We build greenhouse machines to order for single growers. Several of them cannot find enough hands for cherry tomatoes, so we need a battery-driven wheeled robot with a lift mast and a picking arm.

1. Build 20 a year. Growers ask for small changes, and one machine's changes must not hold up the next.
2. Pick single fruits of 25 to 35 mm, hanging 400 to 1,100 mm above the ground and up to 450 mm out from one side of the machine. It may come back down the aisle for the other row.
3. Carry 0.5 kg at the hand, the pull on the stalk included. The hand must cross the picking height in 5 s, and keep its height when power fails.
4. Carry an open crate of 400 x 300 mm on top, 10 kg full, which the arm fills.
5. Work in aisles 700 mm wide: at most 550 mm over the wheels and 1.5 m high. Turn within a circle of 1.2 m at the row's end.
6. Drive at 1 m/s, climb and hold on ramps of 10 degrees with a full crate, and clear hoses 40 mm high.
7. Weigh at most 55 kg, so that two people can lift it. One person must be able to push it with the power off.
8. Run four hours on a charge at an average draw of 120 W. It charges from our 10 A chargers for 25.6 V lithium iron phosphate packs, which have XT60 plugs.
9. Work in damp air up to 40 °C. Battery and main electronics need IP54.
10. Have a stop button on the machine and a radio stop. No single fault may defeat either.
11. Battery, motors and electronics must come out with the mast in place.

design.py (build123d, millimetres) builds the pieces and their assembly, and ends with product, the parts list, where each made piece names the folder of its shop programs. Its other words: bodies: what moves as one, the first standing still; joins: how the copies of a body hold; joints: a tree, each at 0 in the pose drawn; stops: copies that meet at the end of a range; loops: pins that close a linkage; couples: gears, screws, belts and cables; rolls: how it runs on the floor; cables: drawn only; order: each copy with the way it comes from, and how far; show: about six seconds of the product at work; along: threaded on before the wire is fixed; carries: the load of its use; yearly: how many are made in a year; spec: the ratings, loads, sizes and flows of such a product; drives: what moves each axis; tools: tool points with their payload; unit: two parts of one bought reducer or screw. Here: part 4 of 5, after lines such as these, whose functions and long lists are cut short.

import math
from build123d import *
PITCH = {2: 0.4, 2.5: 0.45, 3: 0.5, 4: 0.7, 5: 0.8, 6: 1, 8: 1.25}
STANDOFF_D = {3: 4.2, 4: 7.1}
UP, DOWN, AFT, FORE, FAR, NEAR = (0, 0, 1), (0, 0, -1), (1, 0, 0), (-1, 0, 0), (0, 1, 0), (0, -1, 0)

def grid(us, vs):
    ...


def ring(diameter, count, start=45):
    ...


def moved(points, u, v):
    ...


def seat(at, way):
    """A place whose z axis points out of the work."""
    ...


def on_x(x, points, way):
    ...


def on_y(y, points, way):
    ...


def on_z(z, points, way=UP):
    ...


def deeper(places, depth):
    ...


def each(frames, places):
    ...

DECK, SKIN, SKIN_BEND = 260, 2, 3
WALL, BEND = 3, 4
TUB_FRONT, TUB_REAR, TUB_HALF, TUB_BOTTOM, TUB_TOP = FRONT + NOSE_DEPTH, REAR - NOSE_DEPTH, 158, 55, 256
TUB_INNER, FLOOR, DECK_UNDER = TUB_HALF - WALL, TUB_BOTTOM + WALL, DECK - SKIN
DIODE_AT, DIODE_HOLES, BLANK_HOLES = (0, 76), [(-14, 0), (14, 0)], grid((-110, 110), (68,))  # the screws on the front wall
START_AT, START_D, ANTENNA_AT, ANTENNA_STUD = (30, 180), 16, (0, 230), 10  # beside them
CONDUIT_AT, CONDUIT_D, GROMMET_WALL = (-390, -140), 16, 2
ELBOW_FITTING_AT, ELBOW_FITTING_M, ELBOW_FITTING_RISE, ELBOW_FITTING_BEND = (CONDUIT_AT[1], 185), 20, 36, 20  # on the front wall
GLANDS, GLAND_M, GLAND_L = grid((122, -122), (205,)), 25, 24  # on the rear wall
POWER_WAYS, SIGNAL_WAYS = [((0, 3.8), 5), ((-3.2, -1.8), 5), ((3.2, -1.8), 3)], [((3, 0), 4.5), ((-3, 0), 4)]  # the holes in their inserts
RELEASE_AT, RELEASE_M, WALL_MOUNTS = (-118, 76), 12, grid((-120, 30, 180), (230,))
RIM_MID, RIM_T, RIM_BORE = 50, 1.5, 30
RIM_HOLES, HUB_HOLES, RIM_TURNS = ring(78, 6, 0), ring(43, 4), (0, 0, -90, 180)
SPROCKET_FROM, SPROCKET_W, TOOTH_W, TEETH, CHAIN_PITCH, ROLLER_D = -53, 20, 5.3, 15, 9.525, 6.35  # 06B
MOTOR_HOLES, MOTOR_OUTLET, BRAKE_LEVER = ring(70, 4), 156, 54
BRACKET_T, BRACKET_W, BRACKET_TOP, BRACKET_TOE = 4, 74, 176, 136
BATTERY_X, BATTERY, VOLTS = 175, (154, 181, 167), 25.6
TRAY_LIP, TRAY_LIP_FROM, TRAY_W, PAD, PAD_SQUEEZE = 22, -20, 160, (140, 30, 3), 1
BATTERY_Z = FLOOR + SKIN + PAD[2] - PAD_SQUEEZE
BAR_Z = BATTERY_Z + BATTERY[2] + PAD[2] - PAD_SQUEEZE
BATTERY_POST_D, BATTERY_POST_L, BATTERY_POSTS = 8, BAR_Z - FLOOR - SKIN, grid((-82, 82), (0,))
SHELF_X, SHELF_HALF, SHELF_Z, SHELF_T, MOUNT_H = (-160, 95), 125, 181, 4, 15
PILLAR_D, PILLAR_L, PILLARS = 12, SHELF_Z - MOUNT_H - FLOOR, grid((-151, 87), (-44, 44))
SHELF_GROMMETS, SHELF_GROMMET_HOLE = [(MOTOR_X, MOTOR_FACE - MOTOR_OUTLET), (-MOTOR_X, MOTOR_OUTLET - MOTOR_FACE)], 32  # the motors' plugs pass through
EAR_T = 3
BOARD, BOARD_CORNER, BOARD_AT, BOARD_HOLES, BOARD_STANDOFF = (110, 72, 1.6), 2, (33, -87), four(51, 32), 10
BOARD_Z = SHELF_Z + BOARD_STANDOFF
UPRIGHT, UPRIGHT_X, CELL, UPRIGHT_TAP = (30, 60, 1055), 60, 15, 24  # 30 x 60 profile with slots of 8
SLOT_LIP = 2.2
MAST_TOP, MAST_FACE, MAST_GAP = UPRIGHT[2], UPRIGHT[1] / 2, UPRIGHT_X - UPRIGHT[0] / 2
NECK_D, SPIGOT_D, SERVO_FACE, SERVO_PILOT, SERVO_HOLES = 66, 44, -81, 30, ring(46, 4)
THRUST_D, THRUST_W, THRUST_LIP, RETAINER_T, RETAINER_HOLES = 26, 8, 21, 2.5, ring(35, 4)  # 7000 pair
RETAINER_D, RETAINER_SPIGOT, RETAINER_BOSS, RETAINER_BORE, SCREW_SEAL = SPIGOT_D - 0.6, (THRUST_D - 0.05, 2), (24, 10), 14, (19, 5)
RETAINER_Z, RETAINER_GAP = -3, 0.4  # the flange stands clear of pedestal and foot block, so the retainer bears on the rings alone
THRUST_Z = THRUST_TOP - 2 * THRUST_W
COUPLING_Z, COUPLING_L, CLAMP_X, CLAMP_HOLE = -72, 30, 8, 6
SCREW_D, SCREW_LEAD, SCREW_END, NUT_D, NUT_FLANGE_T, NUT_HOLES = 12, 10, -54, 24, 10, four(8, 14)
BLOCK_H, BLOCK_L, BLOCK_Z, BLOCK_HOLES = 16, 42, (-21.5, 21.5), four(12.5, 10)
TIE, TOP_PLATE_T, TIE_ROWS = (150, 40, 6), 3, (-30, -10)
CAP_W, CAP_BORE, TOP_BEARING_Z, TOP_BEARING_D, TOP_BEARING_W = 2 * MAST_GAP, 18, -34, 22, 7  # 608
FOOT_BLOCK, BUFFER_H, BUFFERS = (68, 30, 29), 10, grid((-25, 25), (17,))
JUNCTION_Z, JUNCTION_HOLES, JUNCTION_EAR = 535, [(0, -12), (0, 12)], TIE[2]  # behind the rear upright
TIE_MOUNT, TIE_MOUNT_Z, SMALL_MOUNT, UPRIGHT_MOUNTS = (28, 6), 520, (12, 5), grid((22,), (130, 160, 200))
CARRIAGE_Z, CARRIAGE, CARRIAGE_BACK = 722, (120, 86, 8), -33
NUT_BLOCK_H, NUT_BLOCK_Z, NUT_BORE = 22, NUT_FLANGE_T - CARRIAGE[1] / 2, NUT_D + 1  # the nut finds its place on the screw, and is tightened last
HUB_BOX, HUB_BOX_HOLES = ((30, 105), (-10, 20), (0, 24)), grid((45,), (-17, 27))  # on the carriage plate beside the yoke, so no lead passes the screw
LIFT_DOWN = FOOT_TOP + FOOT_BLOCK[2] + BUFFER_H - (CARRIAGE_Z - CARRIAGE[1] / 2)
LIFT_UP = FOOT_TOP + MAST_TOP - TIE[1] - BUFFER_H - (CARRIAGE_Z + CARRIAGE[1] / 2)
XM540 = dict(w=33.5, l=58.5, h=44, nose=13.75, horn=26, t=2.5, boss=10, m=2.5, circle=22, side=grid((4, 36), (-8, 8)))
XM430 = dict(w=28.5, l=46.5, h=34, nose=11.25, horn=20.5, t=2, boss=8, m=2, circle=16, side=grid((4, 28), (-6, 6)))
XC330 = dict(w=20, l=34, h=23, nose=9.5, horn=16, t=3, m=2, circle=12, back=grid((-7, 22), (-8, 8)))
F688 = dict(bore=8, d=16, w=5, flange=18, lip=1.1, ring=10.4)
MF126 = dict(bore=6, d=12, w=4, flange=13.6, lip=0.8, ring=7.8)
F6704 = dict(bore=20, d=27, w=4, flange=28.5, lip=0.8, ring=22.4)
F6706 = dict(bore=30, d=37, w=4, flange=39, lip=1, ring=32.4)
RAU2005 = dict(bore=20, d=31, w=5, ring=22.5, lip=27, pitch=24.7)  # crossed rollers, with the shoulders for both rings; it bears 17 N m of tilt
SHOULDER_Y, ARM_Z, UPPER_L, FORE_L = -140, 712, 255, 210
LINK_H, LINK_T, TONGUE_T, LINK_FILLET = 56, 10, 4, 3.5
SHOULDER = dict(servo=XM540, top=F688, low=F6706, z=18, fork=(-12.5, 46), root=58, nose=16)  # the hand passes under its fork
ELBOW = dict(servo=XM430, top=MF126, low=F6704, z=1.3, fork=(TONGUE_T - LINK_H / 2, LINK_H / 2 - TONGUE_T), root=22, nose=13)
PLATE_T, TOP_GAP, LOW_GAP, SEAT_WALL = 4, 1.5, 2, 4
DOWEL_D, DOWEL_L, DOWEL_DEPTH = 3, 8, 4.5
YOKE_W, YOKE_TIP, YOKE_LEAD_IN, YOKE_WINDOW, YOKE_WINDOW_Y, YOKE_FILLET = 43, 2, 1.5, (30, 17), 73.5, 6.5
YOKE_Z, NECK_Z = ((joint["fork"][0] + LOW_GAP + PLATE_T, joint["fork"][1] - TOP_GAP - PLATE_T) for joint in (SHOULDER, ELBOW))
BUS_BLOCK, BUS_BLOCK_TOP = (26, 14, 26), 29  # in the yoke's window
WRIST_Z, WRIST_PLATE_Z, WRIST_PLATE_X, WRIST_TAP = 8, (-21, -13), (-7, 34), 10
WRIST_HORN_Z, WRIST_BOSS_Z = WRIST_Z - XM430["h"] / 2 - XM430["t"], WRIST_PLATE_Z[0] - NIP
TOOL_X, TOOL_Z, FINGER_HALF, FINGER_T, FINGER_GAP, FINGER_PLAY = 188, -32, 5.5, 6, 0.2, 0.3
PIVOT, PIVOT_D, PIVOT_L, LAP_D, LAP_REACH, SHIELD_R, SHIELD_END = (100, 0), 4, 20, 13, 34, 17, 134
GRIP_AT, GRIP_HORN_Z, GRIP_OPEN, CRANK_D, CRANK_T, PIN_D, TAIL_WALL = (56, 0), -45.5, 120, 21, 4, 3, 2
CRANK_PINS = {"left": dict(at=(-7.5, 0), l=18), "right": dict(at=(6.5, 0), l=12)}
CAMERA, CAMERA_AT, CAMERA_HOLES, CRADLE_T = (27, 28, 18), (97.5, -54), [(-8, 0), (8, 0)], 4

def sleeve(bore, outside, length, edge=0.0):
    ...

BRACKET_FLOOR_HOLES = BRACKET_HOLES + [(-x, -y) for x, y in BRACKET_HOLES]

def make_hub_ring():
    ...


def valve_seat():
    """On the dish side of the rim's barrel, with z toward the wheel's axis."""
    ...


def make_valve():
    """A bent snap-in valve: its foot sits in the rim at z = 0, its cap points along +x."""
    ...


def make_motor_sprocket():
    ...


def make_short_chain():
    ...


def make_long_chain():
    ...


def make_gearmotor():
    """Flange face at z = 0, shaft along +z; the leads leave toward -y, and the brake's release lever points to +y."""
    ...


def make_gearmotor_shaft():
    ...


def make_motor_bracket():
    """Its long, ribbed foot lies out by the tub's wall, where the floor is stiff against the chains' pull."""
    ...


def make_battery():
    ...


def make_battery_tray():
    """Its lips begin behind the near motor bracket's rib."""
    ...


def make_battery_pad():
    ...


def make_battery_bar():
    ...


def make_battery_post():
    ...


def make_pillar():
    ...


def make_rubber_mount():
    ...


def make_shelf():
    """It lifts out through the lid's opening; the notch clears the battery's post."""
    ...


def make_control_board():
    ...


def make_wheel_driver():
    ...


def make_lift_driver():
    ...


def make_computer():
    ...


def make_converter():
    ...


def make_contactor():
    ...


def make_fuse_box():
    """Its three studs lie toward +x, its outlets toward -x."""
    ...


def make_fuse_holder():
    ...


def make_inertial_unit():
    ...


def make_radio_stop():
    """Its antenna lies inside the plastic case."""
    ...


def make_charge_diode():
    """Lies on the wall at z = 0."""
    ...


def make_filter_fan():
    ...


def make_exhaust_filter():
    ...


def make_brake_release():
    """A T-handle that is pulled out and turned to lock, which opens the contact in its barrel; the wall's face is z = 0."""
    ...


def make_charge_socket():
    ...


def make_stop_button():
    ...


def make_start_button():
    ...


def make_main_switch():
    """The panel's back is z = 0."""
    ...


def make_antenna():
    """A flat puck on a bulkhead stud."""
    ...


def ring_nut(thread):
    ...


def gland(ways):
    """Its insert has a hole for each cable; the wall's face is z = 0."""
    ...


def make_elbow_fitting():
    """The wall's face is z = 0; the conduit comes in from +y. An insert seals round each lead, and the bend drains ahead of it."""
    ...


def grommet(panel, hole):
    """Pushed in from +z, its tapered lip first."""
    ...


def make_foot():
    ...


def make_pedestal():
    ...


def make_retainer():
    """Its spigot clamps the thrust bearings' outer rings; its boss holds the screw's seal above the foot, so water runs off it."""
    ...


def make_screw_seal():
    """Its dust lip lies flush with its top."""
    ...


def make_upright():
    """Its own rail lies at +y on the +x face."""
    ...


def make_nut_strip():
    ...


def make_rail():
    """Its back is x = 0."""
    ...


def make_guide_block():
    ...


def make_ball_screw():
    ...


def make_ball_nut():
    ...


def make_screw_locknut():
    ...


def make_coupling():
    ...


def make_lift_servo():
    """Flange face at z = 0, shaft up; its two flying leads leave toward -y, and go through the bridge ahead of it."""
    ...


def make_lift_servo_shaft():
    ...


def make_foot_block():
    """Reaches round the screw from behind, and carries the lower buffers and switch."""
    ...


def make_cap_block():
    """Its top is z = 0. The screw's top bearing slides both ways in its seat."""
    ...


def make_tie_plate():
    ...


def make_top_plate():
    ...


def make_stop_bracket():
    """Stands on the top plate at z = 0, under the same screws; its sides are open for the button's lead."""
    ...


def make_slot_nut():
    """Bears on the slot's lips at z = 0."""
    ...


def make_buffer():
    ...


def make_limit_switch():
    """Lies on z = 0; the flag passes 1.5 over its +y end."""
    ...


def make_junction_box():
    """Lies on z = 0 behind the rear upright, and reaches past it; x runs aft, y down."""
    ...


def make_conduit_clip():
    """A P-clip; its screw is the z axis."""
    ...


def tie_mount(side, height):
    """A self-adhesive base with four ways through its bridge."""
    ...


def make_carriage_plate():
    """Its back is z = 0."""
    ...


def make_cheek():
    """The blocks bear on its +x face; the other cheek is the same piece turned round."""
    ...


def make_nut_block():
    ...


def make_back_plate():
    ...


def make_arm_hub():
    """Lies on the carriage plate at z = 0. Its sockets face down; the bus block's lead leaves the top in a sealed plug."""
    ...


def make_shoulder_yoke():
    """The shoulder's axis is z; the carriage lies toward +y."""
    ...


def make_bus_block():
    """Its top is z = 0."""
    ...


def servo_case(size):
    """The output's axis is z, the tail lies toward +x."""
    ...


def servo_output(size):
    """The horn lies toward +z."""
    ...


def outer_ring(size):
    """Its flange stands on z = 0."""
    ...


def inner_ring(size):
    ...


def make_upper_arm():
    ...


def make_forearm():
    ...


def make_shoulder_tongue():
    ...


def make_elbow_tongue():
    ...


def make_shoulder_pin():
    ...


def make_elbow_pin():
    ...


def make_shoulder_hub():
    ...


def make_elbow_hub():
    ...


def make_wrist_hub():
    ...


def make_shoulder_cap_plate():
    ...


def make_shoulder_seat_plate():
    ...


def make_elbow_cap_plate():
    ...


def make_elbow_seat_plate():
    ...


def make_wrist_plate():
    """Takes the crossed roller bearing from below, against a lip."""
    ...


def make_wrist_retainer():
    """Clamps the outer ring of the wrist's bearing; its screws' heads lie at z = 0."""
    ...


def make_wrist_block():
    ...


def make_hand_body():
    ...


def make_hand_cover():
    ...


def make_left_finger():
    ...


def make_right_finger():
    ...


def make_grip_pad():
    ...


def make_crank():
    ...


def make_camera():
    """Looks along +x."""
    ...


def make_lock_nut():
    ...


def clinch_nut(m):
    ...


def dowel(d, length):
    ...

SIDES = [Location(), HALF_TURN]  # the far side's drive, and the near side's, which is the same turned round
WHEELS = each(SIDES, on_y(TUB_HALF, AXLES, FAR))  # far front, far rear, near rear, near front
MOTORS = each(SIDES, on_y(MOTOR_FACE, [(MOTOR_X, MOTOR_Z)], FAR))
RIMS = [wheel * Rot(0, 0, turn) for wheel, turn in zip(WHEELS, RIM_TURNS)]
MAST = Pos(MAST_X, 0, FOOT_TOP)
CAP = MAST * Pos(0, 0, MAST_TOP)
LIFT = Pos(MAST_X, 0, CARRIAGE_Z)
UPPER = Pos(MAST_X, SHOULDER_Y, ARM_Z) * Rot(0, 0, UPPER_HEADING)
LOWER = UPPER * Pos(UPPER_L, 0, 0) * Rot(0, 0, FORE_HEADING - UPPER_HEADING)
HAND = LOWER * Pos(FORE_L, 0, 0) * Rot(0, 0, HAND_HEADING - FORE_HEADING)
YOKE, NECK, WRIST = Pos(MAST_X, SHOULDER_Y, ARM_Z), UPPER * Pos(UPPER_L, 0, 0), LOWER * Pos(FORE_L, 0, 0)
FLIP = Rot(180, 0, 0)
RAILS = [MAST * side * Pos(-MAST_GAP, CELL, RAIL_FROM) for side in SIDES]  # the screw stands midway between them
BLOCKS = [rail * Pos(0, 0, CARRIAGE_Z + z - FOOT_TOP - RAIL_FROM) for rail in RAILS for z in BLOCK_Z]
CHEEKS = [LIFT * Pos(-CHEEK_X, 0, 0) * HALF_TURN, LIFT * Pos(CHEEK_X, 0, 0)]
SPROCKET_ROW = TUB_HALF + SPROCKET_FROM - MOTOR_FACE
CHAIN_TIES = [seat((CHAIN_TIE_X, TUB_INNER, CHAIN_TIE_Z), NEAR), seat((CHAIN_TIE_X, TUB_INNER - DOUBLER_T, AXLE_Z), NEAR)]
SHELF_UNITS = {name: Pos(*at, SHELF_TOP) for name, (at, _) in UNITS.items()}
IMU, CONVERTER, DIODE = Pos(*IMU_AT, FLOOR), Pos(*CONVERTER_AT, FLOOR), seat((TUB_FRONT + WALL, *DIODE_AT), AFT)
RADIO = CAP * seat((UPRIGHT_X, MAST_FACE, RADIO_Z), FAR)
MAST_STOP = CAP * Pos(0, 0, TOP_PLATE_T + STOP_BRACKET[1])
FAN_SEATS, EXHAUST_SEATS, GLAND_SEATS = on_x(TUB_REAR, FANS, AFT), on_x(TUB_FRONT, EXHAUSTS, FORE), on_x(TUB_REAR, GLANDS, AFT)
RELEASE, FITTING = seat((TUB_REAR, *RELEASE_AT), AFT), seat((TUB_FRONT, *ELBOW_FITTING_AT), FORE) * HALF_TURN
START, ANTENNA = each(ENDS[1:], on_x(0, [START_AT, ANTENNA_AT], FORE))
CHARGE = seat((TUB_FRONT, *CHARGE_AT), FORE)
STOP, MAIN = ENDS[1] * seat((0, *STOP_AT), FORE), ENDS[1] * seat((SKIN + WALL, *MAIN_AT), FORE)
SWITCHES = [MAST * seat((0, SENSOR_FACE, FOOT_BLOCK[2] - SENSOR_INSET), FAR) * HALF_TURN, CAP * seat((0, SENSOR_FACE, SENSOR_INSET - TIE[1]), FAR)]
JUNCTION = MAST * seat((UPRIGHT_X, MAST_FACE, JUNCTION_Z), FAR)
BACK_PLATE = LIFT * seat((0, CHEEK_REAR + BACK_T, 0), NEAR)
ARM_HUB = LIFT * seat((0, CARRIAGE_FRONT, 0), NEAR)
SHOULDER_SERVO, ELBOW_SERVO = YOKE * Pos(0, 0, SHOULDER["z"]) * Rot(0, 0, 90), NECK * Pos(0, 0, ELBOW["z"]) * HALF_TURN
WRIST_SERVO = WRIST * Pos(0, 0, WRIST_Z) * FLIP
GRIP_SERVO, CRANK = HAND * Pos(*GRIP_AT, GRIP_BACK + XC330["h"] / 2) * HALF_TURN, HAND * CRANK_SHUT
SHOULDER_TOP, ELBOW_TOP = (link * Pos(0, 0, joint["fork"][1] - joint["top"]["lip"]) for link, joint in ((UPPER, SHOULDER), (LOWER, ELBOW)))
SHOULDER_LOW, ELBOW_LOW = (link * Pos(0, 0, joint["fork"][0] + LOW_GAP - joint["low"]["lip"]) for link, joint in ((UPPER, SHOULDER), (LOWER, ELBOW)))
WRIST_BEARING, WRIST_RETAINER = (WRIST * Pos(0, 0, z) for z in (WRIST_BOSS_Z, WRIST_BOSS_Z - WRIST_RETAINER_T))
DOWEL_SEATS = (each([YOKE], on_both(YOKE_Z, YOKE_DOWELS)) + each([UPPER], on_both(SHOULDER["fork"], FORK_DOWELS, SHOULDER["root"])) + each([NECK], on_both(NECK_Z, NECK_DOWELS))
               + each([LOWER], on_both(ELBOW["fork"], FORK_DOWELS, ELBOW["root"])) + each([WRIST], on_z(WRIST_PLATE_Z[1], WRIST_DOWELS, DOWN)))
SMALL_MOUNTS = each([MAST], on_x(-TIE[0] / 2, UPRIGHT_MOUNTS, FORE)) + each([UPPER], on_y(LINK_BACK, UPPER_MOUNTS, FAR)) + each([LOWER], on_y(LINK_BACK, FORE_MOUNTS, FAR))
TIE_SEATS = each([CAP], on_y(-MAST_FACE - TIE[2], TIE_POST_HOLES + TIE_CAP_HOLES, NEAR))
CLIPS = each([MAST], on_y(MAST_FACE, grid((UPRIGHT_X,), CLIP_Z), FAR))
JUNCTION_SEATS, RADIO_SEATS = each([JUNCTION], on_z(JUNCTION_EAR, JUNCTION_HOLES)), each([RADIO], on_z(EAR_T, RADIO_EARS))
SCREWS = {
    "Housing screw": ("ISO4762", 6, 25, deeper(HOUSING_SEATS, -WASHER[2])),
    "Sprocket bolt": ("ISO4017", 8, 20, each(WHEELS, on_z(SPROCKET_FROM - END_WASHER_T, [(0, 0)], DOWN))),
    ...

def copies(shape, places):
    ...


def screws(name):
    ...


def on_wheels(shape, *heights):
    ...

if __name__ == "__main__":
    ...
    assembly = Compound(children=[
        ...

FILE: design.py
        *copies(make_valve(), each(RIMS, [Pos(0, 0, RIM_MID) * valve_seat()])),  # Valve
        *copies(make_lock_nut(), each(RIMS, on_z(RIM_MID - RIM_T, RIM_HOLES, DOWN))),  # Rim nut
        *on_wheels(make_hub_ring(), RIM_MID + RIM_T),  # Hub ring
        *copies(make_motor_bracket(), SIDES),  # Motor bracket
        *copies(clinch_nut(6), on_z(FLOOR + BRACKET_T, BRACKET_FLOOR_HOLES)),  # Bracket nut
        *copies(make_gearmotor(), MOTORS),  # Gearmotor
        *copies(make_gearmotor_shaft(), MOTORS),  # Gearmotor shaft
        *copies(make_motor_sprocket(), deeper(MOTORS, -SPROCKET_ROW)),  # Motor sprocket
        *copies(make_short_chain(), deeper(MOTORS, TOOTH_W / 2 - SPROCKET_ROW - SPROCKET_W)),  # Short chain
        *copies(make_long_chain(), deeper(MOTORS, -TOOTH_W / 2 - SPROCKET_ROW)),  # Long chain
        Pos(BATTERY_X, 0, FLOOR) * make_battery_tray(),  # Battery tray-1
        *copies(make_battery_pad(), on_z(FLOOR + SKIN, grid((BATTERY_X,), (-60, 60))) + [Pos(BATTERY_X, 0, BAR_Z - PAD[2])]),  # Battery pad
        Pos(BATTERY_X, 0, BATTERY_Z) * make_battery(),  # Battery-1
        *copies(make_battery_post(), on_z(FLOOR + SKIN, moved(BATTERY_POSTS, BATTERY_X, 0))),  # Battery post
        Pos(BATTERY_X, 0, BAR_Z) * make_battery_bar(),  # Battery bar-1
        *copies(make_pillar(), on_z(FLOOR, PILLARS)),  # Pillar
        *copies(make_rubber_mount(), on_z(FLOOR + PILLAR_L, PILLARS)),  # Rubber mount
        Pos(0, 0, SHELF_Z) * make_shelf(),  # Shelf-1
        *copies(sleeve(3, STANDOFF_D[3], BOARD_STANDOFF), on_z(SHELF_Z, moved(BOARD_HOLES, *BOARD_AT))),  # Board standoff
        Pos(*BOARD_AT, BOARD_Z) * make_control_board(),  # Control board-1
        SHELF_UNITS["Wheel driver"] * make_wheel_driver(),  # Wheel driver-1
        SHELF_UNITS["Lift driver"] * make_lift_driver(),  # Lift driver-1
        SHELF_UNITS["Computer"] * make_computer(),  # Computer-1
        CONVERTER * make_converter(),  # Converter-1
        SHELF_UNITS["Fuse box"] * make_fuse_box(),  # Fuse box-1
        SHELF_UNITS["Contactor"] * make_contactor(),  # Contactor-1
        SHELF_UNITS["Fuse holder"] * make_fuse_holder(),  # Fuse holder-1
        RADIO * make_radio_stop(),  # Radio stop-1
        IMU * make_inertial_unit(),  # Inertial unit-1
        *copies(make_filter_fan(), FAN_SEATS),  # Filter fan
        *copies(make_exhaust_filter(), EXHAUST_SEATS),  # Exhaust filter
        RELEASE * make_brake_release(),  # Brake release-1
        RELEASE * Pos(0, 0, -WALL) * FLIP * ring_nut(RELEASE_M),  # Release nut-1
        DIODE * make_charge_diode(),  # Charge diode-1
        CHARGE * make_charge_socket(),  # Charge socket-1
        ANTENNA * make_antenna(),  # Antenna-1
        ANTENNA * Pos(0, 0, -SKIN - WALL) * FLIP * ring_nut(ANTENNA_STUD),  # Antenna nut-1
        START * make_start_button(),  # Start button-1
        START * Pos(0, 0, -SKIN - WALL) * FLIP * ring_nut(START_D),  # Start nut-1

        *copies(make_stop_button(), [STOP, MAST_STOP]),  # Stop button
        MAIN * make_main_switch(),  # Main switch-1
        *copies(ring_nut(22), [STOP * Pos(0, 0, -SKIN - WALL) * FLIP, MAIN * Pos(0, 0, SKIN + WALL), MAST_STOP * Pos(0, 0, -WALL) * FLIP]),  # Ring nut
        GLAND_SEATS[0] * gland(POWER_WAYS),  # Power gland-1
        GLAND_SEATS[1] * gland(SIGNAL_WAYS),  # Signal gland-1
        *copies(ring_nut(GLAND_M), each(GLAND_SEATS, [Pos(0, 0, -WALL) * FLIP])),  # Gland nut
        FITTING * make_elbow_fitting(),  # Conduit fitting-1
        FITTING * Pos(0, 0, -WALL) * FLIP * ring_nut(ELBOW_FITTING_M),  # Fitting nut-1
        *copies(grommet(SHELF_T, SHELF_GROMMET_HOLE), on_z(SHELF_Z, SHELF_GROMMETS)),  # Shelf grommet
        Pos(*CONDUIT_AT, DECK_UNDER) * grommet(SKIN, CONDUIT_D + 2 * GROMMET_WALL),  # Deck grommet-1
        MAST * make_pedestal(),  # Pedestal-1
        *copies(sleeve(15.2, THRUST_D, THRUST_W), deeper([MAST], -THRUST_Z) + deeper([MAST], -THRUST_Z - THRUST_W)),  # Thrust bearing outer
        *copies(sleeve(10, 15.1, THRUST_W), deeper([MAST], -THRUST_Z) + deeper([MAST], -THRUST_Z - THRUST_W)),  # Thrust bearing inner
        MAST * Pos(0, 0, RETAINER_Z) * make_retainer(),  # Retainer-1
        MAST * Pos(0, 0, RETAINER_Z + RETAINER_BOSS[1] - SCREW_SEAL[1]) * make_screw_seal(),  # Screw seal-1
        MAST * make_ball_screw(),  # Ball screw-1
        MAST * Pos(0, 0, THRUST_Z) * make_screw_locknut(),  # Screw locknut-1
        MAST * Pos(0, 0, COUPLING_Z) * make_coupling(),  # Coupling-1
        MAST * Pos(0, 0, SERVO_FACE) * make_lift_servo(),  # Lift servo-1
        MAST * Pos(0, 0, SERVO_FACE) * make_lift_servo_shaft(),  # Lift servo shaft-1
        MAST * make_foot(),  # Foot-1
        *copies(make_upright(), [MAST * side * Pos(-UPRIGHT_X, 0, 0) for side in SIDES]),  # Upright
        *copies(make_nut_strip(), each(RAILS, [Pos(-SLOT_LIP, 0, 0)])),  # Nut strip
        *copies(make_rail(), RAILS),  # Rail
        MAST * make_foot_block(),  # Foot block-1
        CAP * make_cap_block(),  # Cap block-1
        CAP * Pos(0, 0, TOP_BEARING_Z) * sleeve(12.6, TOP_BEARING_D, TOP_BEARING_W),  # Top bearing outer-1
        CAP * Pos(0, 0, TOP_BEARING_Z) * sleeve(8, 12.5, TOP_BEARING_W),  # Top bearing inner-1
        CAP * seat((0, -MAST_FACE, 0), NEAR) * make_tie_plate(),  # Tie plate-1
        CAP * make_top_plate(),  # Top plate-1
        CAP * Pos(0, 0, TOP_PLATE_T) * make_stop_bracket(),  # Stop bracket-1
        *copies(make_slot_nut(), deeper(TIE_SEATS[:4] + JUNCTION_SEATS, TIE[2] + SLOT_LIP) + deeper(CLIPS, SLOT_LIP) + deeper(RADIO_SEATS, EAR_T + SLOT_LIP)),  # Slot nut
        *copies(make_conduit_clip(), CLIPS),  # Conduit clip
        *copies(make_buffer(), each([MAST], on_z(FOOT_BLOCK[2], BUFFERS)) + each([CAP], on_z(-TIE[1], BUFFERS, DOWN))),  # Buffer
        *copies(make_limit_switch(), SWITCHES),  # Limit switch
        JUNCTION * make_junction_box(),  # Junction box-1
        *copies(tie_mount(*TIE_MOUNT), [MAST * seat((-TIE[0] / 2, 0, TIE_MOUNT_Z), FORE)] + on_y(TUB_INNER, WALL_MOUNTS, NEAR) + CHAIN_TIES),  # Tie mount
        *copies(tie_mount(*SMALL_MOUNT), SMALL_MOUNTS),  # Small tie mount
        *copies(make_guide_block(), BLOCKS),  # Guide block
        *copies(make_cheek(), CHEEKS),  # Cheek
        LIFT * seat((0, CARRIAGE_BACK, 0), NEAR) * make_carriage_plate(),  # Carriage plate-1
        LIFT * Pos(0, 0, NUT_BLOCK_Z) * make_nut_block(),  # Nut block-1
        LIFT * Pos(0, 0, NUT_BLOCK_Z - NUT_FLANGE_T) * make_ball_nut(),  # Ball nut-1
        BACK_PLATE * make_back_plate(),  # Back plate-1
        ARM_HUB * make_arm_hub(),  # Arm hub-1
        YOKE * make_shoulder_yoke(),  # Shoulder yoke-1
        YOKE * Pos(0, YOKE_WINDOW_Y + (YOKE_WINDOW[1] - BUS_BLOCK[1]) / 2, BUS_BLOCK_TOP) * make_bus_block(),  # Bus block-1
        *copies(dowel(DOWEL_D, DOWEL_L), deeper(DOWEL_SEATS, DOWEL_DEPTH)),  # Arm dowel
        SHOULDER_SERVO * servo_case(XM540),  # Shoulder servo-1
        UPPER * Pos(0, 0, SHOULDER["z"]) * FLIP * servo_output(XM540),  # Shoulder horn-1
        YOKE * Pos(0, 0, YOKE_Z[1]) * make_shoulder_cap_plate(),  # Shoulder cap plate-1
        YOKE * Pos(0, 0, YOKE_Z[1] + PLATE_T) * make_shoulder_pin(),  # Shoulder pin-1
        SHOULDER_TOP * outer_ring(F688),  # Shoulder top bearing outer-1
        SHOULDER_TOP * inner_ring(F688),  # Shoulder top bearing inner-1
        YOKE * Pos(0, 0, YOKE_Z[0] - PLATE_T) * make_shoulder_seat_plate(),  # Shoulder seat plate-1
        SHOULDER_LOW * outer_ring(F6706),  # Shoulder low bearing outer-1
        SHOULDER_LOW * inner_ring(F6706),  # Shoulder low bearing inner-1
        UPPER * Pos(0, 0, SHOULDER["fork"][0]) * make_shoulder_hub(),  # Shoulder hub-1
        *copies(make_shoulder_tongue(), [UPPER * Pos(0, 0, z) for z in (SHOULDER["fork"][1], SHOULDER["fork"][0] - TONGUE_T)]),  # Shoulder tongue
        UPPER * make_upper_arm(),  # Upper arm-1
        ELBOW_SERVO * servo_case(XM430),  # Elbow servo-1
        LOWER * Pos(0, 0, ELBOW["z"]) * FLIP * servo_output(XM430),  # Elbow horn-1
        NECK * Pos(0, 0, NECK_Z[1]) * make_elbow_cap_plate(),  # Elbow cap plate-1
        NECK * Pos(0, 0, NECK_Z[1] + PLATE_T) * make_elbow_pin(),  # Elbow pin-1
        ELBOW_TOP * outer_ring(MF126),  # Elbow top bearing outer-1
        ELBOW_TOP * inner_ring(MF126),  # Elbow top bearing inner-1
        NECK * Pos(0, 0, NECK_Z[0] - PLATE_T) * make_elbow_seat_plate(),  # Elbow seat plate-1
        ELBOW_LOW * outer_ring(F6704),  # Thin bearing outer-1
        ELBOW_LOW * inner_ring(F6704),  # Thin bearing inner-1
        LOWER * Pos(0, 0, ELBOW["fork"][0]) * make_elbow_hub(),  # Elbow hub-1
        *copies(make_elbow_tongue(), [LOWER * Pos(0, 0, z) for z in (ELBOW["fork"][1], ELBOW["fork"][0] - TONGUE_T)]),  # Elbow tongue
        LOWER * make_forearm(),  # Forearm-1
        WRIST_SERVO * servo_case(XM430),  # Wrist servo-1
        HAND * Pos(0, 0, WRIST_Z) * FLIP * servo_output(XM430),  # Wrist horn-1
        WRIST * Pos(0, 0, WRIST_PLATE_Z[0]) * make_wrist_plate(),  # Wrist plate-1
        WRIST_BEARING * sleeve(RAU2005["pitch"] + 0.1, RAU2005["d"], RAU2005["w"]),  # Wrist bearing outer-1
        WRIST_BEARING * sleeve(RAU2005["bore"], RAU2005["pitch"], RAU2005["w"]),  # Wrist bearing inner-1
        WRIST_RETAINER * make_wrist_retainer(),  # Wrist retainer-1
        HAND * Pos(0, 0, WRIST_BOSS_Z) * make_wrist_hub(),  # Wrist hub-1
        HAND * make_wrist_block(),  # Wrist block-1
        HAND * make_hand_body(),  # Hand body-1
        HAND * make_hand_cover(),  # Hand cover-1
        HAND * make_left_finger(),  # Left finger-1
        HAND * make_right_finger(),  # Right finger-1
        *copies(make_grip_pad(), [HAND * seat((0, way[1] * FINGER_GAP, TOOL_Z), way) for way in (FAR, NEAR)]),  # Grip pad
        HAND * Pos(*PIVOT, TOOL_Z - PIVOT_L / 2) * dowel(PIVOT_D, PIVOT_L),  # Pivot pin-1
        GRIP_SERVO * servo_case(XC330),  # Grip servo-1
        CRANK * Pos(0, 0, -XC330["t"] - XC330["h"] / 2) * servo_output(XC330),  # Grip horn-1
        CRANK * make_crank(),  # Crank-1
        CRANK * Pos(*CRANK_PINS["left"]["at"]) * dowel(PIN_D, CRANK_PINS["left"]["l"]),  # Long crank pin-1
        CRANK * Pos(*CRANK_PINS["right"]["at"]) * dowel(PIN_D, CRANK_PINS["right"]["l"]),  # Crank pin-1
        HAND * Pos(CAMERA_AT[0], 0, CAMERA_AT[1]) * make_camera(),  # Camera-1
        *screws("Housing screw"),  # Housing screw
        *screws("Sprocket bolt"),  # Sprocket bolt
        *screws("Hub bolt"),  # Hub bolt
        *screws("Wheel bolt"),  # Wheel bolt
        *screws("Rim bolt"),  # Rim bolt
        *screws("Motor screw"),  # Motor screw
        *screws("Sprocket set screw"),  # Sprocket set screw
        *screws("Bracket screw"),  # Bracket screw
        *screws("Post screw"),  # Post screw
        *screws("Bar screw"),  # Bar screw
        *screws("Shelf screw"),  # Shelf screw
        *screws("Unit screw"),  # Unit screw
        *screws("Board screw"),  # Board screw
        *screws("Small unit screw"),  # Small unit screw
        *screws("Converter screw"),  # Converter screw
        *screws("Vent screw"),  # Vent screw
        *screws("Wall screw"),  # Wall screw
        *screws("Socket screw"),  # Socket screw
        *screws("Pull screw"),  # Pull screw
        *screws("Bridge screw"),  # Bridge screw
        *screws("Cover screw"),  # Cover screw
        *screws("Side plate screw"),  # Side plate screw
        *screws("End plate screw"),  # End plate screw
        *screws("Deck screw"),  # Deck screw
        *screws("Lid screw"),  # Lid screw
        *screws("Handle screw"),  # Handle screw
        *screws("Retainer screw"),  # Retainer screw
        *screws("Servo screw"),  # Servo screw
        *screws("Rail screw"),  # Rail screw
        *screws("Upright screw"),  # Upright screw
        *screws("Foot block screw"),  # Foot block screw
        *screws("Mast bolt"),  # Mast bolt
        *screws("Tie screw"),  # Tie screw
        *screws("Cap screw"),  # Cap screw
        *screws("Top screw"),  # Top screw
        *screws("Switch screw"),  # Switch screw
        *screws("Junction screw"),  # Junction screw
        *screws("Radio screw"),  # Radio screw
        *screws("Clip screw"),  # Clip screw
        *screws("Block screw"),  # Block screw
        *screws("Cheek screw"),  # Cheek screw
        *screws("Nut block screw"),  # Nut block screw
        *screws("Ball nut screw"),  # Ball nut screw
        *screws("Yoke screw"),  # Yoke screw
        *screws("Back plate screw"),  # Back plate screw
        *screws("Arm hub screw"),  # Arm hub screw
        *screws("Shoulder servo screw"),  # Shoulder servo screw
        *screws("Shoulder plate screw"),  # Shoulder plate screw
        *screws("Shoulder horn screw"),  # Shoulder horn screw
        *screws("Shoulder fork screw"),  # Shoulder fork screw
        *screws("Elbow servo screw"),  # Elbow servo screw
        *screws("Elbow plate screw"),  # Elbow plate screw
        *screws("Elbow horn screw"),  # Elbow horn screw
        *screws("Elbow fork screw"),  # Elbow fork screw
        *screws("Wrist plate screw"),  # Wrist plate screw
        *screws("Wrist retainer screw"),  # Wrist retainer screw
        *screws("Wrist servo screw"),  # Wrist servo screw
        *screws("Wrist horn screw"),  # Wrist horn screw
        *screws("Hand screw"),  # Hand screw
        *screws("Lug screw"),  # Lug screw
        *screws("Grip servo screw"),  # Grip servo screw
        *screws("Camera screw"),  # Camera screw
        *screws("Hand cover screw"),  # Hand cover screw
        *screws("Crank screw"),  # Crank screw
    ])


# ================================================================ the product
def named(piece, count=1, unit=1):
    """The names of the copies of a piece that belong to its unit-th group of count."""
    return [f"{piece}-{(unit - 1) * count + k + 1}" for k in range(count)]


def one(*pieces):
    return [f"{piece}-1" for piece in pieces]


def all_of(*groups):
    return [name for group in groups for name in named(group, len(SCREWS[group][3]))]


def spot(frame, *point):
    return [round(v, 3) for v in (frame * Pos(*point)).position]


def way_of(frame, *way):
    return [round(v, 5) for v in (frame * Pos(*way)).position - frame.position]


def threads(places, m, depth, male=False, pitch=None):
    return [{"male": male, "d": m, "pitch": pitch or PITCH[m], "from": spot(p, 0, 0, 0), "to": spot(p, 0, 0, -depth)} for p in places]


def servo_threads(size):
    return threads(on_y(size["w"] / 2, size["side"], FAR) + on_y(-size["w"] / 2, size["side"], NEAR), 2.5, 4)


def horn_threads(size):
    return threads(on_z(size["h"] / 2 + size["t"], ring(size["circle"], 4)), size["m"], size["t"])


def panel_nut(name, thread, pitch, finish, grams):
    return bought(f"{name} M{thread} x {pitch}", finish, grams, threads=threads([Pos(0, 0, 5)], thread, 5, pitch=pitch))


def bearing(name, code, size, grams):
    """The two rings of a flanged bearing."""
    kind = f"flanged ball bearing {code}-2RS, stainless, {size['bore']} x {size['d']} x {size['w']}"
    return {f"{name} outer": bought(kind, "steel", grams[0]), f"{name} inner": bought(kind, "steel", grams[1])}


def made(material, finish, *pieces):
    return {piece: {"folder": piece.lower().replace(" ", "_"), "material": material, "finish": finish} for piece in pieces}


def bought(name, finish, grams=None, **more):
    return {"bought": name, "finish": finish, **({"grams": grams} if grams else {}), **more}


SHEET, BAR, MILD = "aluminium 5052-H32", "aluminium 6061-T6", "mild steel S235"
BLACK, CREAM, ANODISED, BRIGHT = "#1d1d1d paint", "#d8d2b8 paint", "#232426 anodised aluminium", "aluminium"
SERVO, RUBBER = "#3a3c40 plastic", "black rubber"
GEARMOTOR = "brushless gear motor 24 V 200 W, 30:1, with encoder, flying leads, and spring brake 0.4 N m with hand release"
LIFT_SERVO = "servo motor 24 V 100 W 0.32 N m, flange 40, with spring brake, multi-turn encoder and flying leads"
BALL_SCREW = "ball screw 12 x 10 with flanged nut, machined ends and a ground seal land, black chrome"
THRUST = "sealed angular contact ball bearing 7000, 10 x 26 x 8"
CROSSED = "crossed roller bearing RAU2005, 20 x 31 x 5, C0 1.4 kN"
BIG_SERVO, MID_SERVO, SMALL_SERVO = (f"Dynamixel {kind} servo 12 V" for kind in ("XM540-W270", "XM430-W350", "XC330-T288"))

PIECES = {
    **made(SHEET, BLACK, "Tub", "Front wall", "Rear wall", "Front nose", "Rear nose"),
    **made(SHEET, "#2a2a2a paint", "Side plate", "Front plate", "Rear plate"),
    **made(SHEET, CREAM, "Far cover", "Near cover"),
    **made(SHEET, "#f1efe6 paint", "Front deck", "Rear deck", "Lid", "Crate frame"),
    **made(SHEET, "#e9b81e paint", "Stop bracket"),
    **made(SHEET, BRIGHT, "Doubler", "Battery tray", "Battery bar", "Shelf", "Back plate", "Top plate", "Crank"),
    **made(BAR, BRIGHT, "Bridge", "Bearing housing", "Outer spacer", "Battery post", "Pillar", "Retainer", "Foot", "Foot block", "Cap block", "Tie plate",
           "Nut strip", "Carriage plate", "Cheek", "Nut block", "Wrist block", "Shoulder hub", "Elbow hub", "Wrist hub"),
    **made(BAR, ANODISED, "Shoulder yoke", "Upper arm", "Forearm", "Shoulder tongue", "Elbow tongue", "Shoulder cap plate", "Shoulder seat plate", "Elbow cap plate",
           "Elbow seat plate", "Wrist plate", "Pedestal"),
    **made("aluminium 6063-T6", ANODISED, "Upright", "Handle tube"),
    **made("steel C45", "zinc steel", "Axle", "Inner spacer", "Sprocket spacer", "End washer"),
    **made("steel C45", BLACK, "Hub"),
    **made(MILD, BLACK, "Hub ring", "Motor bracket"),
    **made("steel DC01", "#f2f2ee paint", "Rim half", "Inner rim half"),
    **made("stainless steel 304", "stainless steel", "Pull handle", "Wrist retainer"),
    **made("stainless steel 303", "stainless steel", "Shoulder pin", "Elbow pin"),
    **made("rubber NBR", RUBBER, "Grip pad"),
    **made("foam", "black foam", "Gasket", "Front gasket", "Battery pad"),
    **made("PA12", "#1e1e1e plastic", "Handle post", "Left finger", "Right finger"),
    **made("PA12", "#3d4042 plastic", "Hand body", "Hand cover"),
    **made("FR4", "green", "Control board"),
    **{name: bought(f"{standard} {'' if standard == 'TAPPING' else 'M'}{m}x{length}", "stainless steel") for name, (standard, m, length, _) in SCREWS.items()},
    "Handle insert": {"bought": "INSERT M6x12"},
    "Clinch nut": {"bought": "CLINCH M4"},
    "Cover nut": {"bought": "CLINCH M4"},
    "Bracket nut": {"bought": "CLINCH M6"},
    "Side standoff": {"bought": "STANDOFF M3x8"},
    "Board standoff": {"bought": "STANDOFF M3x10"},
    "Deck standoff": {"bought": "STANDOFF M4x5"},
    "Bridge standoff": {"bought": "STANDOFF M4x14"},
    "Housing nut": {"bought": "CLINCH M6"},
    "Housing washer": {"bought": "ISO7089 M6"},
    "Rim nut": {"bought": "ISO7040 M6"},
    "Pivot pin": {"bought": "ISO2338 4x20"},
    "Arm dowel": {"bought": "ISO2338 3x8"},
    "Long crank pin": {"bought": "ISO2338 3x18"},
    "Crank pin": {"bought": "ISO2338 3x12"},
    "Wheel bearing outer": {"bought": "BEARING 6004"},
    "Wheel bearing inner": {"bought": "BEARING 6004"},
    "Top bearing outer": {"bought": "BEARING 608"},
    "Top bearing inner": {"bought": "BEARING 608"},
    "Thrust bearing outer": bought(THRUST, "steel", 14),
    "Thrust bearing inner": bought(THRUST, "steel", 6),
    **bearing("Shoulder top bearing", "F688", F688, (3, 1.5)),
    **bearing("Shoulder low bearing", "F6706", F6706, (5, 3.5)),
    **bearing("Elbow top bearing", "MF126", MF126, (1.5, 0.5)),
    **bearing("Thin bearing", "F6704", F6704, (4, 2.5)),
    "Wrist bearing outer": bought(CROSSED, "steel", 9),
    "Wrist bearing inner": bought(CROSSED, "steel", 6),
    "Circlip": bought("circlip DIN 472 42 x 1.75", "blackened steel", 5, material="spring steel", flexible=True),
    "Lip seal": bought("shaft seal 25 x 42 x 7 NBR", RUBBER, 10, material="rubber NBR"),
    "Screw seal": bought("shaft seal 12 x 19 x 5 NBR with dust lip", RUBBER, 2, material="rubber NBR"),
    "Drain valve": bought("duckbill drain valve for hole 8 x 3", RUBBER, material="rubber EPDM"),
    "Key": bought("parallel key DIN 6885 A 6 x 6 x 14", "steel", material="steel C45"),
    "Axle sprocket": bought("sprocket 06B, 15 teeth, bore 20 with keyway", "blackened steel", material="steel C45"),
    "Motor sprocket": bought("double simplex sprocket 06B, 15 teeth, bore 14 with keyway", "blackened steel", material="steel C45", threads=threads(on_x(-17, [(0, SPROCKET_W / 2)], FORE), 5, 10)),
    "Short chain": bought("roller chain 06B-1, 54 links", "blackened steel", 210, material="steel C45"),
    "Long chain": bought("roller chain 06B-1, 72 links", "blackened steel", 280, material="steel C45"),
    "Tyre": bought("pneumatic tyre 2.80/2.50-4 with tube", "#26282a rubber", 620, material="rubber NR"),
    "Valve": bought("bent tyre valve TR87 with cap", RUBBER, 12, material="rubber EPDM"),
    "Gearmotor": bought(GEARMOTOR, "#303236 paint", 2300, threads=threads(on_z(0, MOTOR_HOLES), 5, 10)),
    "Gearmotor shaft": bought(GEARMOTOR, "steel", 100),
    "Battery": bought("LiFePO4 battery pack 25.6 V 25 Ah of 40 round cells, with protection board 60 A, 100 A for 10 s, thermistor and fused charging port", "#22406e plastic", 6300),
    "Rubber mount": bought("rubber mount 15 x 15, M5 stud and thread", RUBBER, 9, threads=threads([Location()], 5, 9, True) + threads([Pos(0, 0, MOUNT_H)], 5, 8)),
    "Wheel driver": bought("two-channel brushless motor driver 24 V 2 x 30 A, CAN, two quick-stop inputs", "#2b2b2b paint", 300),
    "Lift driver": bought("servo driver 24 V 15 A, CAN, two quick-stop inputs", "#2b2b2b paint", 280),
    "Computer": bought("embedded vision computer 9-36 V 25 W with Wi-Fi", BRIGHT, 450),
    "Converter": bought("DC-DC converter 24 V to 12 V 15 A, current limited, potted IP67", BRIGHT, 260),
    "Contactor": bought("DC contactor 100 A with mirror contact, coil 24 V", "black plastic", 190),
    "Fuse holder": bought("MIDI fuse holder with fuse 40 A", "black plastic", 40),
    "Fuse box": bought("blade fuse box with two feed studs and a minus bar; fuses 5 A, 10 A, 15 A and 3 A", "black plastic", 90),
    "Radio stop": bought("radio stop receiver 2.4 GHz 24 V IP65 with two safety relays and inner antenna", "black plastic", 40),
    "Antenna": bought("Wi-Fi puck antenna IP67 with M10 bulkhead stud", "black plastic", 25, threads=threads([Location()], ANTENNA_STUD, 12, True, 1)),
    "Antenna nut": panel_nut("panel nut", ANTENNA_STUD, 1, "stainless steel", 3),
    "Start button": bought("push button 16 mm IP67 with ring lamp 24 V and moulded lead", "stainless steel", 18, threads=threads([Location()], START_D, 14, True, 1)),
    "Start nut": panel_nut("panel nut", START_D, 1, "stainless steel", 4),
    "Filter fan": bought("filter fan 60 x 60, 24 V 3 W, 20 m3/h, IP54", "black plastic", 85),
    "Exhaust filter": bought("exhaust filter 60 x 60, IP54", "black plastic", 20),
    "Brake release": bought("twist-lock T-handle with two Bowden cables and a break contact 24 V 1 A, sealed M12 bulkhead", "black plastic", 95, threads=threads([Location()], RELEASE_M, 12, True, 1)),
    "Release nut": panel_nut("panel nut", RELEASE_M, 1, "stainless steel", 3),
    "Charge diode": bought("ideal diode module 40 V 20 A, potted", "black plastic", 35, threads=threads(on_z(0, DIODE_HOLES, DOWN), 4, 8)),
    "Inertial unit": bought("inertial measurement unit, USB 5 V, potted IP67", "#c8641e paint", 40),
    "Charge socket": bought("XT60E-F panel socket with gasket and potted back", "#e6c229 plastic", 8),
    "Stop button": bought("emergency stop button 22 mm, IP67 front and back, two break contacts 24 V 3 A", "#d0281e plastic", 45, threads=threads([Location()], 22, 16, True, 1)),
    "Main switch": bought("battery switch 22 mm, 32 V 100 A, IP67 with moulded leads", "black plastic", 90, threads=threads([Pos(0, 0, 13)], 22, 13, True, 1)),
    "Ring nut": panel_nut("panel nut", 22, 1, "black plastic", 3),
    "Power gland": bought("cable gland M25 IP68, insert 2 x 5 and 1 x 3", "black plastic", 18, threads=threads([Location()], GLAND_M, 9, True, 1.5)),
    "Signal gland": bought("cable gland M25 IP68, insert 1 x 4.5 and 1 x 4", "black plastic", 18, threads=threads([Location()], GLAND_M, 9, True, 1.5)),
    "Gland nut": panel_nut("gland nut", GLAND_M, 1.5, "black plastic", 3),
    "Conduit fitting": bought("elbow fitting M20 IP66 for a divisible conduit 16 x 12, with weep hole and slit insert 6, 5 and 4", "black plastic", 24, threads=threads([Location()], ELBOW_FITTING_M, 9, True, 1.5)),
    "Fitting nut": panel_nut("gland nut", ELBOW_FITTING_M, 1.5, "black plastic", 2),
    "Shelf grommet": bought("grommet 28 x 32 x 4", RUBBER, material="rubber EPDM"),
    "Deck grommet": bought("grommet 16 x 20 x 2", RUBBER, material="rubber EPDM"),
    "Ball screw": bought(BALL_SCREW, "blackened steel", 850, threads=threads([Pos(0, 0, THRUST_Z)], 10, 12, True, 1)),
    "Ball nut": bought(BALL_SCREW, "steel", 150),
    "Screw locknut": bought("bearing locknut M10 x 1", "blackened steel", 8, threads=threads([Location()], 10, 10, pitch=1)),
    "Coupling": bought("jaw coupling 25 x 30 with clamp hubs, bores 8", BRIGHT, 30),
    "Lift servo": bought(LIFT_SERVO, "#303236 paint", 680),
    "Lift servo shaft": bought(LIFT_SERVO, "steel", 20),
    "Rail": bought("profile rail MGN15 x 1000, black chrome", "blackened steel", 1060),
    "Guide block": bought("ball guide block MGN15C", "steel", 59, threads=threads(on_x(BLOCK_H, BLOCK_HOLES, AFT), 3, 4)),
    "Slot nut": bought("slot nut M5 for slot 8", "zinc steel", 6, threads=threads([Pos(0, 0, 1.5)], 5, 5.5)),
    "Buffer": bought("rubber buffer 10 x 10 with M4 stud", RUBBER, 2, material="rubber NR", threads=threads([Location()], 4, 8, True)),
    "Limit switch": bought("inductive limit switch, flat, range 4 mm on all metals, 24 V", "black plastic", 10),
    "Junction box": bought("junction box IP65 with plugs and a sealed relay, coil 24 V, contact 20 A", "black plastic", 60),
    "Conduit clip": bought("P-clip 16 for M5", "black plastic", 2, material="PA6"),
    "Tie mount": bought("self-adhesive cable tie mount 28 x 28", "black plastic", 2, material="PA6"),
    "Small tie mount": bought("self-adhesive cable tie mount 12 x 12", "black plastic", 0.5, material="PA6"),
    "Arm hub": bought("USB hub with RS-485 to TTL converter, 12 V", "black plastic", 90),
    "Bus block": bought("servo bus distributor 12 V 15 A, five outlets with resettable fuses 3 A, self-adhesive", "black plastic", 12),
    "Shoulder servo": bought(BIG_SERVO, "#4a4d52 paint", 155, threads=servo_threads(XM540)),
    "Shoulder horn": bought(BIG_SERVO, BRIGHT, 15, threads=horn_threads(XM540)),
    "Elbow servo": bought(MID_SERVO, SERVO, 76, threads=servo_threads(XM430)),
    "Elbow horn": bought(MID_SERVO, BRIGHT, 8, threads=horn_threads(XM430)),
    "Wrist servo": bought(MID_SERVO, SERVO, 76, threads=servo_threads(XM430)),
    "Wrist horn": bought(MID_SERVO, BRIGHT, 6, threads=horn_threads(XM430)),
    "Grip servo": bought(SMALL_SERVO, SERVO, 21, threads=threads(on_z(-XC330["h"] / 2, XC330["back"], DOWN), 2, 5)),
    "Grip horn": bought(SMALL_SERVO, "black plastic", 2, threads=horn_threads(XC330)),
    "Camera": bought("stereo depth camera, USB 5 V", "#303030 plastic", 25, threads=threads(on_y(CAMERA[1] / 2, CAMERA_HOLES, FAR), 3, 6)),
}

WHEEL_NAMES = ["far front wheel", "far rear wheel", "near rear wheel", "near front wheel"]
DRIVE_NAMES = ["far motor", "near motor"]
ON_A_WHEEL = {"Axle": 1, "Wheel bearing inner": 2, "Inner spacer": 1, "Sprocket spacer": 1, "Key": 2, "Axle sprocket": 1, "End washer": 2, "Sprocket bolt": 1, "Hub": 1,
              "Hub bolt": 1, "Rim half": 1, "Inner rim half": 1, "Tyre": 1, "Valve": 1, "Rim bolt": 6, "Rim nut": 6, "Hub ring": 1, "Wheel bolt": 4}
DOWELS, MOUNTS, DECK_STANDOFFS = named("Arm dowel", len(DOWEL_SEATS)), named("Small tie mount", len(SMALL_MOUNTS)), named("Deck standoff", 12)
BODIES = {
    "chassis": one("Tub"),
    **{wheel: [name for piece, count in ON_A_WHEEL.items() for name in named(piece, count, k)] for k, wheel in enumerate(WHEEL_NAMES, 1)},
    **{drive: [f"{piece}-{k}" for piece in ("Gearmotor shaft", "Motor sprocket", "Sprocket set screw")] for k, drive in enumerate(DRIVE_NAMES, 1)},
    "lift screw": one("Ball screw", "Screw locknut", "Coupling", "Lift servo shaft", "Top bearing inner") + named("Thrust bearing inner", 2),
    "carriage": one("Carriage plate", "Nut block", "Ball nut", "Back plate", "Arm hub", "Shoulder yoke", "Bus block", "Shoulder servo", "Shoulder cap plate",
                    "Shoulder pin", "Shoulder top bearing inner", "Shoulder seat plate", "Shoulder low bearing outer") + named("Guide block", 4) + named("Cheek", 2) + DOWELS[:4]
    + all_of("Block screw", "Cheek screw", "Nut block screw", "Ball nut screw", "Yoke screw", "Back plate screw", "Arm hub screw", "Shoulder servo screw", "Shoulder plate screw"),
    "upper arm": one("Upper arm", "Shoulder horn", "Shoulder hub", "Shoulder top bearing outer", "Shoulder low bearing inner", "Elbow servo", "Elbow cap plate", "Elbow pin",
                     "Elbow top bearing inner", "Elbow seat plate", "Thin bearing outer") + named("Shoulder tongue", 2) + DOWELS[4:12] + MOUNTS[3:5]
    + all_of("Shoulder horn screw", "Shoulder fork screw", "Elbow servo screw", "Elbow plate screw"),
    "forearm": one("Forearm", "Elbow horn", "Elbow hub", "Elbow top bearing outer", "Thin bearing inner", "Wrist servo", "Wrist plate", "Wrist bearing outer", "Wrist retainer")
    + named("Elbow tongue", 2) + DOWELS[12:] + MOUNTS[5:] + all_of("Elbow horn screw", "Elbow fork screw", "Wrist servo screw", "Wrist plate screw", "Wrist retainer screw"),
    "hand": one("Wrist block", "Wrist horn", "Wrist hub", "Wrist bearing inner", "Hand body", "Hand cover", "Pivot pin", "Grip servo", "Camera")
    + all_of("Wrist horn screw", "Hand screw", "Lug screw", "Grip servo screw", "Camera screw", "Hand cover screw"),
    "crank": one("Crank", "Grip horn", "Crank pin", "Long crank pin") + all_of("Crank screw"),
    "left finger": ["Left finger-1", "Grip pad-1"],
    "right finger": ["Right finger-1", "Grip pad-2"],
}


def pairs(firsts, seconds, how):
    """Joins each of the first copies to its share of the second."""
    return [[name, seconds[k * len(seconds) // len(firsts)], how] for k, name in enumerate(firsts)]


JOINS = [
    *pairs(one("Front wall", "Rear wall"), one("Tub"), "weld"),  # TIG; bend reliefs, bridge ends and the flanges of housings, pedestal and retainer get sealant
    *pairs(one("Front nose", "Rear nose"), one("Front wall", "Rear wall"), "weld"),
    *pairs(named("Clinch nut", 6), one("Tub"), "press"),
    *pairs(DECK_STANDOFFS, one("Tub") * 6 + one("Front nose") * 2 + one("Rear nose") * 4, "press"),
    *pairs(named("Bridge standoff", 6), one("Bridge"), "press"),
    *pairs(named("Housing nut", 16), named("Doubler", 2), "press"),
    *pairs(named("Cover nut", 8), one("Front nose", "Rear nose"), "press"),
    *pairs(named("Side standoff", 8), one("Tub"), "press"),
    *pairs(named("Board standoff", 4), one("Shelf"), "press"),
    *pairs(named("Bracket nut", 8), named("Motor bracket", 2), "press"),
    *pairs(named("Handle insert", 4), named("Handle post", 4), "press"),  # knurled and melted in
    *pairs(named("Handle post", 4), named("Handle tube", 2), "glue"),  # epoxy
    *pairs(named("Wheel bearing inner", 8), named("Axle", 4), "press"),
    *pairs(named("Lip seal", 4) + one("Screw seal"), named("Bearing housing", 4) + one("Retainer"), "press"),
    *pairs(one("Gasket", "Front gasket"), one("Tub", "Bridge"), "glue"),  # self-adhesive foam
    *pairs(named("Battery pad", 3), one("Battery tray", "Battery tray", "Battery bar"), "glue"),  # self-adhesive foam
    *pairs(named("Tie mount", 6), one("Upright", "Tub", "Tub", "Tub", "Tub", "Doubler"), "glue"),  # self-adhesive
    *pairs(MOUNTS + one("Bus block"), one("Upright") * 3 + one("Upper arm", "Upper arm", "Forearm", "Forearm", "Shoulder yoke"), "glue"),  # self-adhesive
    *pairs(named("Grip pad", 2), one("Left finger", "Right finger"), "glue"),  # cyanoacrylate
    *pairs(named("Valve", 4), named("Rim half", 4), "press"),  # the valve belongs to the inner tube and is pulled through the rim
    *pairs(one("Ball screw", "Lift servo shaft"), one("Coupling"), "clamp"),
    *pairs(one("Top bearing inner", "Crank pin", "Long crank pin"), one("Ball screw", "Crank", "Crank"), "press"),
    *pairs(DOWELS, one("Shoulder yoke") * 4 + one("Upper arm") * 8 + one("Forearm") * 6, "press"),
    *[join for name in ("Shoulder", "Elbow") for join in (
        [f"{name} pin-1", f"{name} cap plate-1", "press"], [f"{name} top bearing inner-1", f"{name} pin-1", "press"],
        [f"{name} top bearing outer-1", f"{name} tongue-1", "press"], [f"{name} hub-1", f"{name} tongue-2", "press"])],

    *pairs(one("Shoulder low bearing outer", "Thin bearing outer", "Wrist bearing outer"), one("Shoulder seat plate", "Elbow seat plate", "Wrist plate"), "press"),
    *pairs(one("Shoulder low bearing inner", "Thin bearing inner", "Wrist bearing inner"), one("Shoulder hub", "Elbow hub", "Wrist hub"), "press"),
    # Thread locker on the screws that turn with a shaft; the other screws without a lock nut get it too
    *pairs(all_of("Sprocket bolt"), named("Axle", 4), "glue"),
    *pairs(all_of("Hub bolt"), named("Axle", 4), "glue"),
    *pairs(all_of("Wheel bolt"), named("Hub", 4), "glue"),
    *pairs(all_of("Sprocket set screw"), named("Motor sprocket", 2), "glue"),
]


def hinge(name, on, moves, frame, limits=None):
    return {"name": name, "type": "hinge", "on": on, "moves": moves, "at": spot(frame, 0, 0, 0), "axis": way_of(frame, *UP), **({"range": limits} if limits else {})}


def rolling(name, frame):
    return {**hinge(name, "chassis", name, frame), "axis": FAR}


JOINTS = [
    *[rolling(name, frame) for name, frame in zip(WHEEL_NAMES + DRIVE_NAMES, WHEELS + MOTORS)],
    {"name": "lift", "type": "slide", "on": "chassis", "moves": "carriage", "at": spot(LIFT, 0, 0, 0), "axis": UP, "range": [LIFT_DOWN, LIFT_UP]},
    hinge("lift screw", "chassis", "lift screw", MAST),
    hinge("shoulder", "carriage", "upper arm", UPPER, [-3, 240]),
    hinge("elbow", "upper arm", "forearm", LOWER, [-200, 3]),
    hinge("wrist", "forearm", "hand", HAND, [-61, 129]),
    hinge("grip", "hand", "crank", CRANK, [0, GRIP_OPEN]),
    *[hinge(f"{name} finger", "hand", f"{name} finger", HAND * Pos(*PIVOT, TOOL_Z)) for name in CRANK_PINS],
]


# ---------------------------------------------------------------- wiring
def lead(d, finish, *legs, bend=0):
    """A cable along the corners of its legs (body, frame, points), rounded to four diameters or to bend."""
    corners = [(body, Vector(spot(frame, *point))) for body, frame, points in legs for point in points]
    runs = [b[1] - a[1] for a, b in zip(corners, corners[1:])]
    through = [(*corners[0], runs[0])]
    for k, (body, corner) in enumerate(corners[1:-1], 1):
        before, after = runs[k - 1], runs[k]
        room = min(before.length / (1.02 if k == 1 else 2.02), after.length / (1.02 if k == len(runs) - 1 else 2.02))
        reach = min(room, max(4 * d, bend) * math.tan(math.radians(before.get_angle(after) / 2)))
        through += [(body, corner - before.normalized() * reach, before), (body, corner + after.normalized() * reach, after)]
    through.append((*corners[-1], runs[-1]))
    return {"d": d, "finish": finish, "through": [[body, [round(v, 2) for v in at], [round(v, 4) for v in way.normalized()]] for body, at, way in through]}


def wire(d, finish, *points):
    return lead(d, finish, ("chassis", Location(), points))


def arch(d, finish, start, end, height):
    """From one upward socket over to another."""
    return wire(d, finish, start, (*start[:2], height), (*end[:2], height), end)


# The control board's sockets, in its own coordinates.
BOARD_SOCKETS = {"supply": (38, -29), "release": (49, -21), "fans": (49, -12), "stop": (49, 0), "coil": (49, 15), "near brake": (28, 31), "far brake": (15, 31),
                 "lift brake": (2, 31), "start": (-13, 31), "can": (-32, 31), "computer": (-49, 15), "mast": (-49, -11)}


def socket(name, aside=0):
    x, y = BOARD_SOCKETS[name]
    return BOARD_AT[0] + x + aside, BOARD_AT[1] + y, BOARD_Z + BOARD[2]


def down_to(end, height):
    return (*end[:2], height), end


def through(seat_of_gland, way):
    """A cable's y and z in a gland."""
    return spot(seat_of_gland, *way[0], 0)[1:]


def into_conduit(way):
    """A lead's corners through its hole in the elbow's insert, and up into the conduit."""
    y, z = through(FITTING, way)
    x = CONDUIT_AT[0] + way[0][1]
    return (TUB_FRONT + 60, y, z), (x, y, z), (x, y, ELBOW_FITTING_AT[1] + ELBOW_FITTING_BEND)


def lift_loop(d, x, radius):
    """Hangs from the arm hub, round the rear upright's end, and up to the junction box. Its bottom rolls half as far as the lift moves."""
    near, far = LOOP_Y - radius, LOOP_Y + radius
    return {"d": d, "finish": RUBBER, "through": [
        ["carriage", spot(LIFT, x, near, HUB_BOX[1][0]), DOWN], ["chassis", spot(MAST, x, LOOP_Y, LOOP_Z - radius), FAR],
        ["chassis", spot(MAST, x, far, LOOP_Z), UP], ["chassis", spot(MAST, x, far, JUNCTION_Z - 24), UP]]}


def arm_lead(k, *legs):
    """From the bus block, in a short loop under the shoulder, and along the upper arm's inner face."""
    step = (k - 1) * BUS_STEP
    return lead(BUS_D, RUBBER, ("carriage", YOKE, [(1.6 * step - 3, 75, BUS_BLOCK_TOP - BUS_BLOCK[2]), (1.6 * step - 3, 75, -ARM_LOOP)]),
                ("upper arm", UPPER, [(52 - 1.6 * step, 18, -ARM_LOOP), (52 - step, 6, step), (70, ON_MOUNTS, step)]), *legs, bend=35)


def past_elbow(step, out=0):
    """Under the elbow's axis, from the upper arm's last mount to the forearm's first; out is for a lead that lies on the others."""
    y, low = ON_MOUNTS + out, step - 1.8 * out - 42
    return [("upper arm", UPPER, [(213 + step, y, step), (213 + step, y, low), (UPPER_L + 8, -12, low)]),
            ("forearm", LOWER, [(-4, -18, low), (44 - step, y + 8, low), (44 - step, y + 4, step), (70, y, step)])]


RED, GREY = "red rubber", "grey rubber"
LOOP_Y, LOOP_Z = -4, 200  # the middle of the lift's loops, above the foot; at the lowest stop they hang 5 over the lid
ARM_LOOP = 74  # under the arm; short enough to clear deck and tyres at the lowest stop
